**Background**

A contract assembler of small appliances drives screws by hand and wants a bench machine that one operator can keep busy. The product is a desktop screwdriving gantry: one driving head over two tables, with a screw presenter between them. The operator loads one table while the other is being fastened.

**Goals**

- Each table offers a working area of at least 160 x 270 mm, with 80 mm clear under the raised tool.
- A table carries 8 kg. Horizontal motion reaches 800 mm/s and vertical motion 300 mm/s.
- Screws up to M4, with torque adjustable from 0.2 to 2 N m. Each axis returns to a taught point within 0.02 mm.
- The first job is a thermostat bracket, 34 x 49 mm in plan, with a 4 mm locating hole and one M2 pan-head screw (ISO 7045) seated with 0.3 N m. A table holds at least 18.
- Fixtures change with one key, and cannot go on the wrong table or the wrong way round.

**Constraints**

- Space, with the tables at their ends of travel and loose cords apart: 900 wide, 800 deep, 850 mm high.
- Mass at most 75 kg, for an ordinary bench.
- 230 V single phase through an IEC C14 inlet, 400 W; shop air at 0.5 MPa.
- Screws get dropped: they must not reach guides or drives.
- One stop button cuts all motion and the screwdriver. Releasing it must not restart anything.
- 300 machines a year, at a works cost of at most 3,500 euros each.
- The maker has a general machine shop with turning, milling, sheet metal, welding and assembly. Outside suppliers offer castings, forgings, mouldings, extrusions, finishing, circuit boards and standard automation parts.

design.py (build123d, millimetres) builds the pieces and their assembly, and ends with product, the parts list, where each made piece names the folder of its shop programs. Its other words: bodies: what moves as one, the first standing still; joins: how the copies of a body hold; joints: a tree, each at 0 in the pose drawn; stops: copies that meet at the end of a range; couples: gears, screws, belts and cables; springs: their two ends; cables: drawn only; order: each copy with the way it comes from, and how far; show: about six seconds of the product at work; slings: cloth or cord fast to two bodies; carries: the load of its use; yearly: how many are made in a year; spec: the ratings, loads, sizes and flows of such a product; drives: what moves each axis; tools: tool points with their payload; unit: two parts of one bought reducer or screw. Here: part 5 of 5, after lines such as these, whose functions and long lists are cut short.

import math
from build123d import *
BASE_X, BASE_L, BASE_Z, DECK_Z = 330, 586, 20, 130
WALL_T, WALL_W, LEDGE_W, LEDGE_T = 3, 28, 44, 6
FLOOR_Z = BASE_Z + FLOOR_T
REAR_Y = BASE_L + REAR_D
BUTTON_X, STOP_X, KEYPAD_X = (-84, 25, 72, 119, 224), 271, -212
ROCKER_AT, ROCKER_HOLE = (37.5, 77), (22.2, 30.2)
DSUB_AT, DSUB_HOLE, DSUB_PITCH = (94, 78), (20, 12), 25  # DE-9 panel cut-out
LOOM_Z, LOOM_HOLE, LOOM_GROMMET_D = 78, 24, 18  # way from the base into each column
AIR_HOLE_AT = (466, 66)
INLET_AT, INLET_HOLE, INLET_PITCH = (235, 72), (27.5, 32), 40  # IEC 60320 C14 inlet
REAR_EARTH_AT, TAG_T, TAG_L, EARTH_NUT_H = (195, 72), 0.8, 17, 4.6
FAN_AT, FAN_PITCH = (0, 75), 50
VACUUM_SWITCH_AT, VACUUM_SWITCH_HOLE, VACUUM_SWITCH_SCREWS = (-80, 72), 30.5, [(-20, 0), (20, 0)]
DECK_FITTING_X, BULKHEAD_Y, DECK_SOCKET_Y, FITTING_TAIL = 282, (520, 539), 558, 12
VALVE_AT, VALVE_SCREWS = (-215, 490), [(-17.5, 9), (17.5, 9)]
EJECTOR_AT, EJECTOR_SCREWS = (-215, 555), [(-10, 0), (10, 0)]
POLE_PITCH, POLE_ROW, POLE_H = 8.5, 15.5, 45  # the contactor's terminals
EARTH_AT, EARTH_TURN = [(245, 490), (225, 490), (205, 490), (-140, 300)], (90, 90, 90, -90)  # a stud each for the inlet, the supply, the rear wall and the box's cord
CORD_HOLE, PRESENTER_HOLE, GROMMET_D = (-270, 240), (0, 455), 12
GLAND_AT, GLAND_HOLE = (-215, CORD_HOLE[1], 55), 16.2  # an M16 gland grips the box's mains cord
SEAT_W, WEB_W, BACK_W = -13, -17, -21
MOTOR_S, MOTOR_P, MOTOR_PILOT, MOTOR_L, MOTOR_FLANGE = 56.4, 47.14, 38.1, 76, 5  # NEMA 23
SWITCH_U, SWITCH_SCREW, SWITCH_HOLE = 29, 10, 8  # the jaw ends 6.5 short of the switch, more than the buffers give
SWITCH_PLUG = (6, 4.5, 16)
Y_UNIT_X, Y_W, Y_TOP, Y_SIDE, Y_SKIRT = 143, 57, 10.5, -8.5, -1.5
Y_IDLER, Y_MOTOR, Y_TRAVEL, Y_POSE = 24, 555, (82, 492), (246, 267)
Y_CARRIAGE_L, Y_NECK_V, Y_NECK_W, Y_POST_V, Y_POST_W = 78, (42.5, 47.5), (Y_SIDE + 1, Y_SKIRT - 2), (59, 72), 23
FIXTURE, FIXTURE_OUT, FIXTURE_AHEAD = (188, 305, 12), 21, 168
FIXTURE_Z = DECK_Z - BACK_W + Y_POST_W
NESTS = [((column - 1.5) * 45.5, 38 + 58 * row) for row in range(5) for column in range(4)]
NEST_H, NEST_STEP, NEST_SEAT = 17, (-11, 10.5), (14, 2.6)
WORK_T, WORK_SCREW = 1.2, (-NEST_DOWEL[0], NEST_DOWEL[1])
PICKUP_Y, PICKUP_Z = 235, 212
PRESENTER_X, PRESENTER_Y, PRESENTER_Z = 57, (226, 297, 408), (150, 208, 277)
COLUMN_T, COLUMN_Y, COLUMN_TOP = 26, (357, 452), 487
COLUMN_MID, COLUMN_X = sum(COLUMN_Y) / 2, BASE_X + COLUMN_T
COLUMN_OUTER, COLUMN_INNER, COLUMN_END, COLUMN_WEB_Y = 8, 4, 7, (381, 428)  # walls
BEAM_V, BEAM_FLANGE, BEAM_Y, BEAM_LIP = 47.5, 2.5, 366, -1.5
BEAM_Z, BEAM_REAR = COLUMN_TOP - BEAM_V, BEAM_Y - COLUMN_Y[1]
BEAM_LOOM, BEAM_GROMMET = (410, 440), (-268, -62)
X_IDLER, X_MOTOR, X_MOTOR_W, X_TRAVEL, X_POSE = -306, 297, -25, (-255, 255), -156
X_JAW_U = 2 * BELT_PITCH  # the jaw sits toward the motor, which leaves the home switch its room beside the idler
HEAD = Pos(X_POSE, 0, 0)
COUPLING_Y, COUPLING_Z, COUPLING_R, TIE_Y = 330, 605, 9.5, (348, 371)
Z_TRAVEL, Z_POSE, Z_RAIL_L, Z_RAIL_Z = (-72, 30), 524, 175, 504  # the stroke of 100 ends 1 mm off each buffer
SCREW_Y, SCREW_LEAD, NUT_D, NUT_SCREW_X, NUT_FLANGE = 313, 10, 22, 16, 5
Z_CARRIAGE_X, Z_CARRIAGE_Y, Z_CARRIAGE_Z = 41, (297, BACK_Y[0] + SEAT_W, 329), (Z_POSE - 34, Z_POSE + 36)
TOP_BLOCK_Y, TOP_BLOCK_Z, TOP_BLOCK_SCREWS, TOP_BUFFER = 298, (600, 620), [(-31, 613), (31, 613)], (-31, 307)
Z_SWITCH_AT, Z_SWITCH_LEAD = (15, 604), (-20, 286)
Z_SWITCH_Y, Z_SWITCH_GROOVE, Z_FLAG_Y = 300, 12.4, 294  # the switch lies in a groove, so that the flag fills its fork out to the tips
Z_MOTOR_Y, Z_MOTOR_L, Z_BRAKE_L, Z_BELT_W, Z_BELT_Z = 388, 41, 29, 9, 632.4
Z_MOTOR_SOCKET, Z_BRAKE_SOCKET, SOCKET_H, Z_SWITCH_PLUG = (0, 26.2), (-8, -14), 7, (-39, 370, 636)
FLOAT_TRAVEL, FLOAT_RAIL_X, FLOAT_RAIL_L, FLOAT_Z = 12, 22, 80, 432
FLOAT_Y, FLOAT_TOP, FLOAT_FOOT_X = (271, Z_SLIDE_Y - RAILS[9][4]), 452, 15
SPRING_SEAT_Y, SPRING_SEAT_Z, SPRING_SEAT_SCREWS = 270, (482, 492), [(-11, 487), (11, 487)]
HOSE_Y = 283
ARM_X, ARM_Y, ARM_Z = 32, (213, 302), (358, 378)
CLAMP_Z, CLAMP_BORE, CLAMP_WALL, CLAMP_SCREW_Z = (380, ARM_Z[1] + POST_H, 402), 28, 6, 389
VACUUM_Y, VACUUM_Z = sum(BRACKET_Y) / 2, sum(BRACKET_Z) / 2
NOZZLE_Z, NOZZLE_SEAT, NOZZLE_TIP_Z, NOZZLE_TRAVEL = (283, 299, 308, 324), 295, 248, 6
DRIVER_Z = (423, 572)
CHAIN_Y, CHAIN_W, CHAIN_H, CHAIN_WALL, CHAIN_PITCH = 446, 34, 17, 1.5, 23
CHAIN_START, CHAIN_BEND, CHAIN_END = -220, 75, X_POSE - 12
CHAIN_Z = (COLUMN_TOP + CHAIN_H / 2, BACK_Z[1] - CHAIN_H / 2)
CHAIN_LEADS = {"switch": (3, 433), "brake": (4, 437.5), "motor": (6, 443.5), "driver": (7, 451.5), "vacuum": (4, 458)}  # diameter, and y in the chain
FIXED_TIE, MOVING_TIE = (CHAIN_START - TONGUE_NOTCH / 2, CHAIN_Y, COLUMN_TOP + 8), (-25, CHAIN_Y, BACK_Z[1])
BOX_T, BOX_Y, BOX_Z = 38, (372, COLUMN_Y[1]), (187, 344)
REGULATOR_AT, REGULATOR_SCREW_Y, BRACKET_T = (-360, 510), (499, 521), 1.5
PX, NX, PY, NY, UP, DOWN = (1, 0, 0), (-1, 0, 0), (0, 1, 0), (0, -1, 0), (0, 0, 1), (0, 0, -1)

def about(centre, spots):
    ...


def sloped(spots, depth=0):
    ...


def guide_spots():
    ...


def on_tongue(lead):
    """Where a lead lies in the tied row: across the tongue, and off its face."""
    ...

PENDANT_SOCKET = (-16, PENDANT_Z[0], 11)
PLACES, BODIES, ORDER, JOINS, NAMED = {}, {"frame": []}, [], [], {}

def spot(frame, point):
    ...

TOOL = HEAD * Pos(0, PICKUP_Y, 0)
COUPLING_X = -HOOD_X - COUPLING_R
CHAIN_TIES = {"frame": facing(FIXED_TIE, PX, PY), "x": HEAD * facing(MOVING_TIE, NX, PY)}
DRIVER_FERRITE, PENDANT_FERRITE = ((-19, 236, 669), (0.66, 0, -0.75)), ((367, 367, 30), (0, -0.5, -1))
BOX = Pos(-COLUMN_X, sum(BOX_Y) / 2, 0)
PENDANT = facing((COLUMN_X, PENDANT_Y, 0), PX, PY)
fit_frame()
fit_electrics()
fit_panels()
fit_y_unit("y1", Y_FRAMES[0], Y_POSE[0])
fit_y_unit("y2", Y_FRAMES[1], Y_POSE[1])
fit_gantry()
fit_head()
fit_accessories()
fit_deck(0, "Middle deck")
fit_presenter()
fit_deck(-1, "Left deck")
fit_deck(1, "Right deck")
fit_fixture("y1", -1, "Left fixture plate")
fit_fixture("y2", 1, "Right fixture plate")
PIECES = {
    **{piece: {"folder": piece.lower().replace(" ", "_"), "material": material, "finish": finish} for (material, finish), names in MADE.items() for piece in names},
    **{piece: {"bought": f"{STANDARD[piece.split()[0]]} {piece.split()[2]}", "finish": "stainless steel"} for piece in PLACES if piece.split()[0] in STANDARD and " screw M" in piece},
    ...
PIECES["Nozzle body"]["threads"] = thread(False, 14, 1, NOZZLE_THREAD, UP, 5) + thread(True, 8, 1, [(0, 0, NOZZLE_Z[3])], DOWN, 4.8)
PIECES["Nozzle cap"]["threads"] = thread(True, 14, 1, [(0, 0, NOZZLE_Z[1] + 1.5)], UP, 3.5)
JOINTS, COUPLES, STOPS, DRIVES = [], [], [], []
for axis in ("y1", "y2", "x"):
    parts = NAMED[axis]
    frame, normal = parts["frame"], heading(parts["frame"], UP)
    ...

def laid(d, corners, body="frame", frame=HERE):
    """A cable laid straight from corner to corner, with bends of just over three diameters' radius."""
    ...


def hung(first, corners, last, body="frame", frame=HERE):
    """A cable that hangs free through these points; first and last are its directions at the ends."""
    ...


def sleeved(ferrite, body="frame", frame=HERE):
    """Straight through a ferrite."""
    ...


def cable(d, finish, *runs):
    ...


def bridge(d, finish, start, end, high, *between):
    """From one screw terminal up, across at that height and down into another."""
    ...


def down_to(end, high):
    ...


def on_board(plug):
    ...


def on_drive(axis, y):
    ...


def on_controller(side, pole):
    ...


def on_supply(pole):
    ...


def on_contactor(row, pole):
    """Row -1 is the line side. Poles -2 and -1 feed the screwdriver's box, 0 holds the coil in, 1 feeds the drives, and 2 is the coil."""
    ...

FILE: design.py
def up_column(side, a, b):
    """Out of the base, up inside a column and into the beam; a and b place the cable in the bundle."""
    x = side * (COLUMN_X - COLUMN_OUTER - 5 - b / 2)
    return [(side * 290, COLUMN_MID + a, LOOM_Z + b), (x, COLUMN_MID + a, LOOM_Z + b), (x, BEAM_LOOM[0] + a, BEAM_LOOM[1] - b)]


def to_grommet(a, b):
    x, y = BEAM_GROMMET[0] + b, BEAM_Y - BEAM_GROMMET[1] + a
    return up_column(-1, a, b) + [(x, BEAM_LOOM[0] + a, BEAM_LOOM[1] - b), (x, y, COLUMN_TOP - 20), (x, y, COLUMN_TOP + 2)]


def tied(lead, x=MOVING_TIE[0]):
    """On the head: a lead's place in its tie."""
    across, off = on_tongue(lead)
    return x, CHAIN_Y + across, MOVING_TIE[2] - off


def through_chain(lead):
    """From the fixed tie round the bend to the moving end link, where it passes under the screws' heads."""
    (low, high), y = CHAIN_Z, CHAIN_LEADS[lead][1]
    radius = (high - low) / 2
    bend = [["frame", (CHAIN_BEND + radius * math.sin(turn), y, low + radius * (1 - math.cos(turn))), (math.cos(turn), 0, math.sin(turn))] for turn in (k * math.pi / 4 for k in range(5))]
    return [["frame", spot(CHAIN_TIES["frame"], on_tongue(lead)), PX], ["frame", (CHAIN_START + 40, y, low), PX], *bend, ["x", (CHAIN_END + 6, tied(lead)[1], high + 3), NX]]


def to_head(lead, finish, start, a, b, *runs):
    """From the base by the left column, the beam's grommet and the drag chain to the head."""
    (d, chain_y), way = CHAIN_LEADS[lead], start + to_grommet(a, b)
    arch = [["frame", (way[-1][0] + 20, (way[-1][1] + chain_y) / 2, COLUMN_TOP + 22), (1, (chain_y - way[-1][1]) / 45, 0)]]
    cable(d, finish, laid(d, way), arch, through_chain(lead), *runs)


# Supply rails
#   230 V, 4 A fuse: C14 inlet, both poles of the mains switch, then the 24 V supply and, through two poles of the contactor and a three-core cord, the screwdriver's box
#   Earth: inlet, supply, rear wall and the box's cord each to a locked stud of its own in the floor; walls, front panel and deck are bonded by their screws, whose threads and seats are masked from the anodising
#   24 V, 14.6 A: supply to the interface board (10 A fuse); from there the controller with pendant, keypad and sensors (0.6 A), the fan (0.1 A), the valve (0.13 A) and the contactor's coil (0.13 A)
#   24 V through the contactor's third pole and the stop relay, in series: four drives (6 A, since one table always stands), the Z brake (0.25 A) and the 15 V converter
#   15 V, 1 A: converter on the interface board to the presenter
#   30 V, 2 A: the screwdriver's box, by the drag chain and the coupling to the screwdriver
# Motors, 2.8 A a phase on 4 x 0.75 mm2, each on a 4.2 A drive: Y1 and Y2 in the base, X by the right column, Z by the left column and the drag chain
# Brake and vacuum valve: transistors on the interface board, switched by the controller; the brake's lead runs beside the Z motor's
# Sensors to controller inputs: four home switches, the vacuum switch, five buttons, the presenter's ready signal and the box's clutch signal; the steppers have no encoders
# Stop button: it signals the controller, which halts the screwdriver and ramps all axes down in 0.27 s; its two contacts also start a timer each on the interface board
#   After 0.4 to 0.5 s one timer drops the stop relay and the other the contactor; so they cut the four axes twice over, the presenter and the screwdriver's mains. A started timer always runs out
# The contactor holds itself in by its fourth pole, which the Reset button's second pole bridges: freeing the stop button restarts nothing until Reset is pressed
# Every lead ends in a keyed plug at the drive, board or controller; Z motor, brake and the home switches unplug at their own end too, so the looms stay in columns and chain
CABLES, CORD, GREY, TUBE = [], "black rubber", "#85888d plastic", "clear"
LIVE, NEUTRAL, EARTH, PLUS = "#6b4226 plastic", "#2b57b8 plastic", "#8fb62a plastic", "#c0281e plastic"
INLET_TABS, ROCKER_TABS = REAR_Y - 32, BASE_X - 26
TAG_Z = FLOOR_Z + EARTH_NUT_H + 2.2
TAGS = [spot(Pos(*at, TAG_Z) * Rot(0, 0, turn), (TAG_L, 0, 0)) for at, turn in zip(EARTH_AT, EARTH_TURN)]
REAR_TAG = (REAR_EARTH_AT[0], REAR_Y - WALL_T - EARTH_NUT_H - 2.2, REAR_EARTH_AT[1] - TAG_L)
CORD_END = (GLAND_AT[0] + 40, *GLAND_AT[1:])
for side, colour, pole in ((1, LIVE, -4), (-1, NEUTRAL, -3)):
    x, y, z = INLET_AT[0] + 7 * side, ROCKER_AT[0] - 5.5 * side, ROCKER_AT[1]
    cable(2.8, colour, laid(2.8, [(x, INLET_TABS, 75), (x, 550, 75), (280 + 2 * side, 500, z + 10), (280 + 2 * side, y, z + 10), (ROCKER_TABS, y, z + 10)]))
    cable(2.8, colour, laid(2.8, [(ROCKER_TABS, y, z), (266 - 2 * side, y, z), *down_to(on_supply(pole), 66 + 2 * side)]))
    bridge(2.8, colour, on_supply(pole), on_contactor(-1, pole + 2), 86)
    cable(2.8, colour, laid(2.8, [CORD_END, (-150, CORD_END[1] - 3 * side, CORD_END[2]), (-70, 265 - 3 * side, 86), *down_to(on_contactor(1, pole + 2), 86)]))
cable(2.8, EARTH, laid(2.8, [(INLET_AT[0], INLET_TABS, 81), (INLET_AT[0], 548, 81), (TAGS[0][0], 530, 60), (TAGS[0][0], 530, TAG_Z), TAGS[0]]))
cable(2.8, EARTH, laid(2.8, [TAGS[1], (TAGS[1][0], 524, TAG_Z), (TAGS[1][0], 524, 70), (272, 468, 70), (272, 160, 70), *down_to(on_supply(-2), 70)]))
cable(2.8, EARTH, laid(2.8, [TAGS[2], (TAGS[2][0], 560, TAG_Z), *down_to(REAR_TAG, 38)]))
cable(2.8, EARTH, laid(2.8, [CORD_END, (-160, *CORD_END[1:]), (TAGS[3][0], 262, TAG_Z), TAGS[3]]))
for pole, colour, x in ((3, PLUS, -2.5), (0, CORD, 2.5)):
    bridge(3.4, colour, on_supply(pole), (on_board("supply")[0] + x, *on_board("supply")[1:]), 66)
for row in (-1, 1):
    bridge(3.4, PLUS, (on_board("contactor")[0] + 2.5 * row, *on_board("contactor")[1:]), on_contactor(row, 1), 90)
x, y, z = on_board("coil")  # the timer's plus reaches the contactor's coil only through the holding pole
bridge(1.6, PLUS, (x - 2.5, y, z), on_contactor(-1, 0), 80, (POLE_PITCH, 224))
bridge(1.6, PLUS, on_contactor(1, 0), on_contactor(1, 2), 76, (POLE_PITCH, 273))
bridge(1.6, CORD, (x + 2.5, y, z), on_contactor(-1, 2), 86)
for k, axis in enumerate(("z", "y1", "y2", "x")):
    bridge(5, PLUS, on_board(axis), on_drive(axis, 15), 66 + 6 * (axis in "zx"))
    bridge(4, GREY, on_controller(1, 13 - k), on_drive(axis, -25), 80 + 4 * k)
bridge(4, PLUS, on_board("controller"), on_controller(1, 9), 62)
bridge(4, GREY, on_board("signals"), on_controller(1, 7), 68)
cable(3, CORD, laid(3, [on_board("fan"), (*on_board("fan")[:2], 62), (130, 330, 62), (110, 475, 62), (20, 540, 49), (FAN_AT[0] + 20, REAR_Y - WALL_T - 25, 49)]))
cable(3, CORD, laid(3, [on_board("valve"), (*on_board("valve")[:2], 60), *down_to((VALVE_AT[0] + 48, VALVE_AT[1] + 20, FLOOR_Z + 17), 60)]))
for x, colour, pole in ((-4, PLUS, 4), (4, GREY, 5)):
    x, z = VACUUM_SWITCH_AT[0] + x, VACUUM_SWITCH_AT[1] + 9
    cable(3, colour, laid(3, [(x, REAR_Y - 28, z), (x, 545, z), (x, 515, 101), *down_to(on_controller(1, pole), 101)]))
for axis, side in (("y1", -1), ("y2", 1)):
    x, y = side * Y_UNIT_X, Y_TRAVEL[0] - SWITCH_U
    cable(6, CORD, laid(6, [(x, Y_MOTOR - MOTOR_S / 2, 64), (x, 503, 64), (on_drive(axis, 30)[0], 472, 64), *down_to(on_drive(axis, 30), 64)]))
    cable(3, GREY, laid(3, [(x, y, DECK_Z + WEB_W - BACK_W), (x, y, 96), *down_to(on_controller(1, 1 + side), 96)]))
cable(6, CORD, laid(6, [on_drive("x", 30), (*on_drive("x", 30)[:2], LOOM_Z - 3), *up_column(1, 0, -3), (X_MOTOR + MOTOR_S / 2, BEAM_LOOM[0], BEAM_LOOM[1] + 3)]))
for k, x in enumerate(BUTTON_X):
    cable(3, GREY, laid(3, [*sloped([(x, 0)], 37), *sloped([(x, 0)], 56), (x, 30 + 4 * k, 71), *down_to(on_controller(-1, k), 71)]))
x = BUTTON_X[1] + 4.75  # the Reset button's second pole
for row, high in ((-1, 78), (1, 83)):  # a lead to each side of the holding pole
    cable(1.6, PLUS, laid(1.6, [*sloped([(x, 3 * row)], 37), *sloped([(x, 3 * row)], 56), (x, 40, high), *down_to(on_contactor(row, 0), high)]))
for x, way, end, high in ((-13, (190, 80, 76), on_board("stop 2"), 76), (13, (220, 75, 76), on_board("stop"), 76)):  # a contact for each timer
    cable(4, PLUS, laid(4, [*sloped([(STOP_X + x, 0)], 47), *sloped([(STOP_X + x, 0)], 64), (STOP_X + x, 40, 65), way, *down_to(end, high)]))
cable(5, GREY, laid(5, [*sloped([(KEYPAD_X, 0)], 20), *sloped([(KEYPAD_X, 0)], 42), *down_to(on_controller(-1, 6), 81)]))
cable(5, GREY, laid(5, [(BASE_X - 9, *DSUB_AT), (296, *DSUB_AT), (230, 110, 90), *down_to(on_controller(-1, 8), 90)]))
for d, colour, x, end, high in ((4, CORD, -1.8, on_board("presenter"), 86), (3, GREY, 2.2, on_controller(1, 6), 92)):  # the presenter's supply and its ready signal
    y = PRESENTER_HOLE[1]
    cable(d, colour, hung(PY, [(x, PRESENTER_Y[2] - 0.3, 172), (x, 436, 170), (x, y, 144)], DOWN), laid(d, [(x, y, DECK_Z), (x, y, high), *down_to(end, high)]))
for side, end in ((-1, on_controller(-1, 12)), (1, on_controller(1, 1))):  # spare inputs and outputs for clamping fixtures
    at = (side * DECK_FITTING_X, DECK_SOCKET_Y)
    cable(3, GREY, laid(3, [(*at, DECK_Z - FITTING_TAIL), (*at, 96), (side * 240, 500, 96), *down_to(end, 96)]))
X_SWITCH = (X_TRAVEL[0] + X_JAW_U - SWITCH_U, BEAM_Y - WEB_W, BEAM_Z)
cable(3, GREY, laid(3, [on_controller(-1, 10), (*on_controller(-1, 10)[:2], 75), *up_column(-1, -1, 5), (X_SWITCH[0], 412, BEAM_Z), X_SWITCH]))

# To the head
MOTOR_PLUG, BRAKE_PLUG = [(-b, Z_MOTOR_Y + a, TOP_BLOCK_Z[1] - below - SOCKET_H) for (a, b), below in ((Z_MOTOR_SOCKET, Z_MOTOR_L), (Z_BRAKE_SOCKET, Z_MOTOR_L + Z_BRAKE_L))]
to_head("motor", CORD, [on_drive("z", 30), (*on_drive("z", 30)[:2], 80)], 2.5, -3,
        laid(6, [tied("motor"), tied("motor", -48), (-33, 443.5, 533), *down_to(MOTOR_PLUG, 533)], "x", HEAD))
to_head("brake", CORD, [on_board("brake"), (*on_board("brake")[:2], 78)], -4.5, 1.6,
        laid(4, [tied("brake"), tied("brake", -44), (-10, 432, 530), *down_to(BRAKE_PLUG, 530)], "x", HEAD))
to_head("switch", GREY, [on_controller(-1, 11), (*on_controller(-1, 11)[:2], 82)], 0, 1.5,
        laid(3, [tied("switch"), tied("switch", -39), (-39, 420, 619), (-39, 400, 636), Z_SWITCH_PLUG], "x", HEAD))
x, y, z = Z_SWITCH_PLUG
cable(3, GREY, laid(3, [(x, y - SWITCH_PLUG[2], z), (x, 310, z), (*Z_SWITCH_LEAD, z), (*Z_SWITCH_LEAD, Z_SWITCH_AT[1]), (Z_SWITCH_AT[0] - 6, Z_SWITCH_Y - 5, Z_SWITCH_AT[1])], "x", HEAD))

# Air: regulator, valve, ejector, vacuum switch and filter, then a 4 mm tube to the nozzle, with a loop for the Z stroke
cable(6, TUBE, laid(6, [(REGULATOR_AT[0], REGULATOR_AT[1] - 35, 86), (REGULATOR_AT[0], *AIR_HOLE_AT), (-305, *AIR_HOLE_AT), (-282, VALVE_AT[1], FLOOR_Z + 8.5), (VALVE_AT[0] - 43, VALVE_AT[1], FLOOR_Z + 8.5)]))
cable(6, TUBE, hung(PY, [(VALVE_AT[0], VALVE_AT[1] + 29.5, FLOOR_Z + 8.5), (EJECTOR_AT[0], EJECTOR_AT[1] - 19, FLOOR_Z + 6.5)], PY))
SWITCH_IN, SWITCH_OUT = [(VACUUM_SWITCH_AT[0] + x, REAR_Y - 40, VACUUM_SWITCH_AT[1] - 6) for x in (-7.5, 7.5)]
cable(4, TUBE, laid(4, [(EJECTOR_AT[0] + 32, EJECTOR_AT[1], FLOOR_Z + 6.5), (-150, EJECTOR_AT[1], FLOOR_Z + 6.5), (SWITCH_IN[0], 530, 35), (SWITCH_IN[0], 530, SWITCH_IN[2]), SWITCH_IN]))
to_head("vacuum", TUBE, [SWITCH_OUT, (SWITCH_OUT[0], 510, SWITCH_OUT[2]), (-90, 470, 90), (-250, 414, 90)], 4, 2.6,
        hung(NX, [tied("vacuum"), (-48, 460, 617), (-66, 438, 618), (-55, 408, 613), (-43, 392, 612), (-39.2, 374, 612.5), (-39.2, 352, 620), (-39, 328, 629), (-39.2, 300, 629), (-39, 276, 606), (-34.5, 274, 560)], DOWN, "x", HEAD),
        hung(UP, [(4, 274, 560), (18, 275, 576), (32, 277, 560), (16, 280, 531), (0, HOSE_Y, SPRING_SEAT_Z[1] + 14)], DOWN, "z", HEAD))
cable(4, TUBE, hung(DOWN, [(0, HOSE_Y, SPRING_SEAT_Z[0] - 14), (0, HOSE_Y, FLOAT_Z)], DOWN, "z", HEAD), [["float", spot(HEAD, (0, VACUUM_Y, ARM_Z[1] + 14)), DOWN]])
for side in (-1, 1):  # the spare air ports for clamping fixtures are looped
    x, (front, rear) = side * DECK_FITTING_X, BULKHEAD_Y
    cable(4, TUBE, hung(UP, [(x, front, DECK_Z + 14.5), (x, front - 3.5, 176)], UP), [["frame", (x, (front + rear) / 2, 189), PY]], hung(DOWN, [(x, rear + 3.5, 176), (x, rear, DECK_Z + 14.5)], DOWN))

# The screwdriver's lead, its box and the pendant
BOX_PLUG = spot(BOX, (-26, 0, BOX_Z[1] + 67))
cable(7, CORD, hung(UP, [BOX_PLUG, (-385, 416, 452), (-390, 440, 475), (-396, 472, 475), (-376, 498, 470), (-336, 486, 474), (-290, 467, 500), (-245, 454, 503)], (1, -0.15, -0.25)), through_chain("driver"),
      hung(NX, [tied("driver"), tied("driver", -32)], NX, "x", HEAD), hung(NY, [(-58, 425, 607), (COUPLING_X, COUPLING_Y + 52, COUPLING_Z)], NY, "x", HEAD))
cable(7, CORD, hung(NY, [(COUPLING_X, COUPLING_Y, COUPLING_Z), (-68, 299, 616), (-87, 273, 658)], (0, -0.55, 0.8), "x", HEAD), [["float", spot(HEAD, (-64, 246, 690)), (0.85, -0.5, 0.1)]],
      sleeved(DRIVER_FERRITE, "float", HEAD), [["float", spot(TOOL, (0, 0, DRIVER_Z[1] + 65)), DOWN]])
SPLIT = (-408, 439, 408)
cable(5, GREY, laid(5, [on_controller(-1, 13), (*on_controller(-1, 13)[:2], 68), *to_grommet(-3.2, -3)]),
      hung((-0.7, 0.7, 0), [(-287, 448, 508), (-322, 474, 480), (-362, 474, 462), (-390, 456, 440), SPLIT], (0, -0.4, -1)))
for y, colour in ((-27, NEUTRAL), (-17, CORD), (17, "#d9b32a plastic"), (27, PLUS)):
    x, y, z = spot(BOX, (-11, y, BOX_Z[1] + 11))
    cable(1.6, colour, hung((0, -0.4, -1), [SPLIT, (x - 6, (y + SPLIT[1]) / 2 + 4, z + 32), (x, y, z)], DOWN))
cable(7, CORD, hung(DOWN, [spot(BOX, (-21, -13, BOX_Z[0] - 38)), (-389, 412, 92), (-395, 424, 44)], (0.25, -0.1, -1)), hung((0.85, -0.5, 0), [(-356, 402, 4), (-296, 366, 4), (CORD_HOLE[0], 300, 4)], NY),
      laid(7, [(CORD_HOLE[0], 300, 4), (*CORD_HOLE, 4), (*CORD_HOLE, GLAND_AT[2]), CORD_END])[1:])
cable(7, CORD, hung(DOWN, [spot(PENDANT, (PENDANT_SOCKET[0], PENDANT_SOCKET[1] - 49, PENDANT_SOCKET[2])), (367, 381, 80)], DOWN), sleeved(PENDANT_FERRITE),
      hung((0.05, -1, 0), [(367.5, 340, 3.6), (414, 220, 3.6), (432, 140, 3.6)], (0.1, -1, 0)), [["frame", (428, 102, 45), (-0.35, -0.3, 0.9)], ["frame", (BASE_X + 52, *DSUB_AT), NX]])


def over_work(axis, side, k):
    """The X and table positions that bring the screw hole of the work in nest k under the bit."""
    x, y = about(NESTS[k], [WORK_SCREW])[0]
    return {"x": side * (Y_UNIT_X + FIXTURE_OUT) + x - X_POSE, axis: PICKUP_Y - (NAMED[axis]["pose"] - FIXTURE_AHEAD + y)}


def one_screw(axis, side, k):
    """Takes a screw from the presenter and drives it at nest k: the tip lands and slides back until the bit is in the screw's recess, and the float gives."""
    lands = FIXTURE_Z + FIXTURE[2] + NEST_STEP[1] + WORK_T - NOZZLE_TIP_Z
    return [{"move": {"x": -X_POSE, "z": 0}, "seconds": 0.5}, {"move": {"z": PICKUP_Z + 1 - NOZZLE_TIP_Z}, "seconds": 0.2}, {"move": {"z": Z_TRAVEL[1] - 5}, "seconds": 0.3},
            {"move": over_work(axis, side, k), "seconds": 0.5}, {"move": {"z": lands}, "seconds": 0.3},
            {"move": {"z": lands - 5.5, "nozzle": 1.5, "float": 4, "spindle": 1080 * (3 + side) / 2}, "seconds": 0.4}, {"move": {"z": 0, "nozzle": 0, "float": 0}, "seconds": 0.3}]


LOADING = {axis: NAMED[axis]["range"][0] + 5 for axis in ("y1", "y2")}
SHOW = one_screw("y1", -1, 16) + [{"move": LOADING, "seconds": 0.5}] + one_screw("y2", 1, 18) + [{"move": {**LOADING, "x": 0}, "seconds": 0.7}]

product = {
    "name": "Desktop screwdriving gantry, one head and two tables",
    "yearly": 300,
    "pieces": PIECES,
    "bodies": BODIES,
    "joins": JOINS,
    "joints": JOINTS + [
        {"name": "z", "type": "slide", "on": "x", "moves": "z", "at": spot(HEAD, (0, Z_CARRIAGE_Y[1], Z_POSE)), "axis": UP, "range": Z_TRAVEL},  # over a fixture plate, tip and float take up its last 10 mm
        {"name": "z screw", "type": "hinge", "on": "x", "moves": "z screw", "at": spot(HEAD, (0, SCREW_Y, TOP_BLOCK_Z[1] - 7)), "axis": UP},
        {"name": "z rotor", "type": "hinge", "on": "x", "moves": "z rotor", "at": spot(HEAD, (0, Z_MOTOR_Y, TOP_BLOCK_Z[1])), "axis": UP},
        {"name": "float", "type": "slide", "on": "z", "moves": "float", "at": spot(HEAD, (0, FLOAT_Y[1], FLOAT_Z)), "axis": UP, "range": [0, FLOAT_TRAVEL]},
        {"name": "spindle", "type": "hinge", "on": "float", "moves": "spindle", "at": spot(TOOL, (0, 0, CLAMP_Z[1])), "axis": DOWN},
        {"name": "nozzle", "type": "slide", "on": "float", "moves": "nozzle", "at": spot(TOOL, (0, 0, NOZZLE_SEAT)), "axis": UP, "range": [0, NOZZLE_TRAVEL]}],  # the round tip may also turn
    "stops": STOPS + [
        {"joint": "z", "at": Z_TRAVEL[0], "between": ["Z carriage-1", "Z buffer-1"]},
        {"joint": "z", "at": Z_TRAVEL[1], "between": ["Z carriage-1", "Z buffer-2"]},
        {"joint": "float", "at": 0, "between": ["Float guide-1", "Spring seat-1"]},
        {"joint": "float", "at": FLOAT_TRAVEL, "between": ["Driver arm-1", "Z slide-1"]},
        {"joint": "nozzle", "at": 0, "between": ["Nozzle tip-1", "Nozzle cap-1"]},
        {"joint": "nozzle", "at": NOZZLE_TRAVEL, "between": ["Nozzle tip-1", "Nozzle body-1"]}],
    "couples": COUPLES + [
        {"follows": "z screw", "drive": "z", "ratio": -360 / SCREW_LEAD, "between": ["Ball screw-1", "Ball nut-1"], "unit": True},
        {"follows": "z rotor", "drive": "z screw", "ratio": 1, "between": ["Z pulley-2", "Z pulley-1"], "belt": "Z belt-1"}],
    "drives": DRIVES + [
        {"joint": "z", "by": ["Z motor-1", "Z motor shaft-1"], "rated": 110, "peak": 240, "speed": 300, "brake": True},  # on a 10 mm lead: 0.2 N m at 1800 rpm, 0.43 N m when slow
        {"joint": "spindle", "by": ["Driver nose-1", "Driver spindle-1"], "rated": 0.4, "peak": 2, "speed": 6000}],  # 50 W runs the screw down; the clutch seats it with up to 2 N m
    "springs": [{"copy": f"Float spring-{k + 1}", "from": ["z", spot(HEAD, (*at, SPRING_SEAT_Z[0]))], "to": ["float", spot(HEAD, (*at, FLOAT_TOP))]} for k, at in enumerate(guide_spots())]
    + [{"copy": "Nozzle spring-1", "from": ["float", spot(TOOL, (0, 0, NOZZLE_Z[2]))], "to": ["nozzle", spot(TOOL, (0, 0, NOZZLE_SEAT + 2))]}],
    "slings": [["Drag chain-1", "frame", "x"]],  # a link chain that rolls on its 58 mm radius and never comes taut
    "tools": [{"on": "Nozzle tip-1", "at": spot(TOOL, (0, 0, NOZZLE_TIP_Z)), "payload_kg": 0.01}]
    + [{"on": NAMED[axis]["table"], "at": spot(NAMED[axis]["frame"], (NAMED[axis]["pose"], 0, Y_POST_W + FIXTURE[2])), "payload_kg": 8} for axis in ("y1", "y2")],
    "carries": [{"on": [NAMED[axis]["table"]], "newtons": 80} for axis in ("y1", "y2")],
    "cables": CABLES,
    "order": ORDER,
    "show": SHOW,
    "spec": {"grams": 65000, "volts": 230, "watts": 400,
             "flows": [{"of": "air", "bar": 0.8, "in": spot(TOOL, (0, 0, NOZZLE_TIP_Z + 1)), "out": spot(HEAD, (0, VACUUM_Y, ARM_Z[1] + 8)), "bore": 1}]},  # 0.8 bar below the air outside, which holds the screw
}
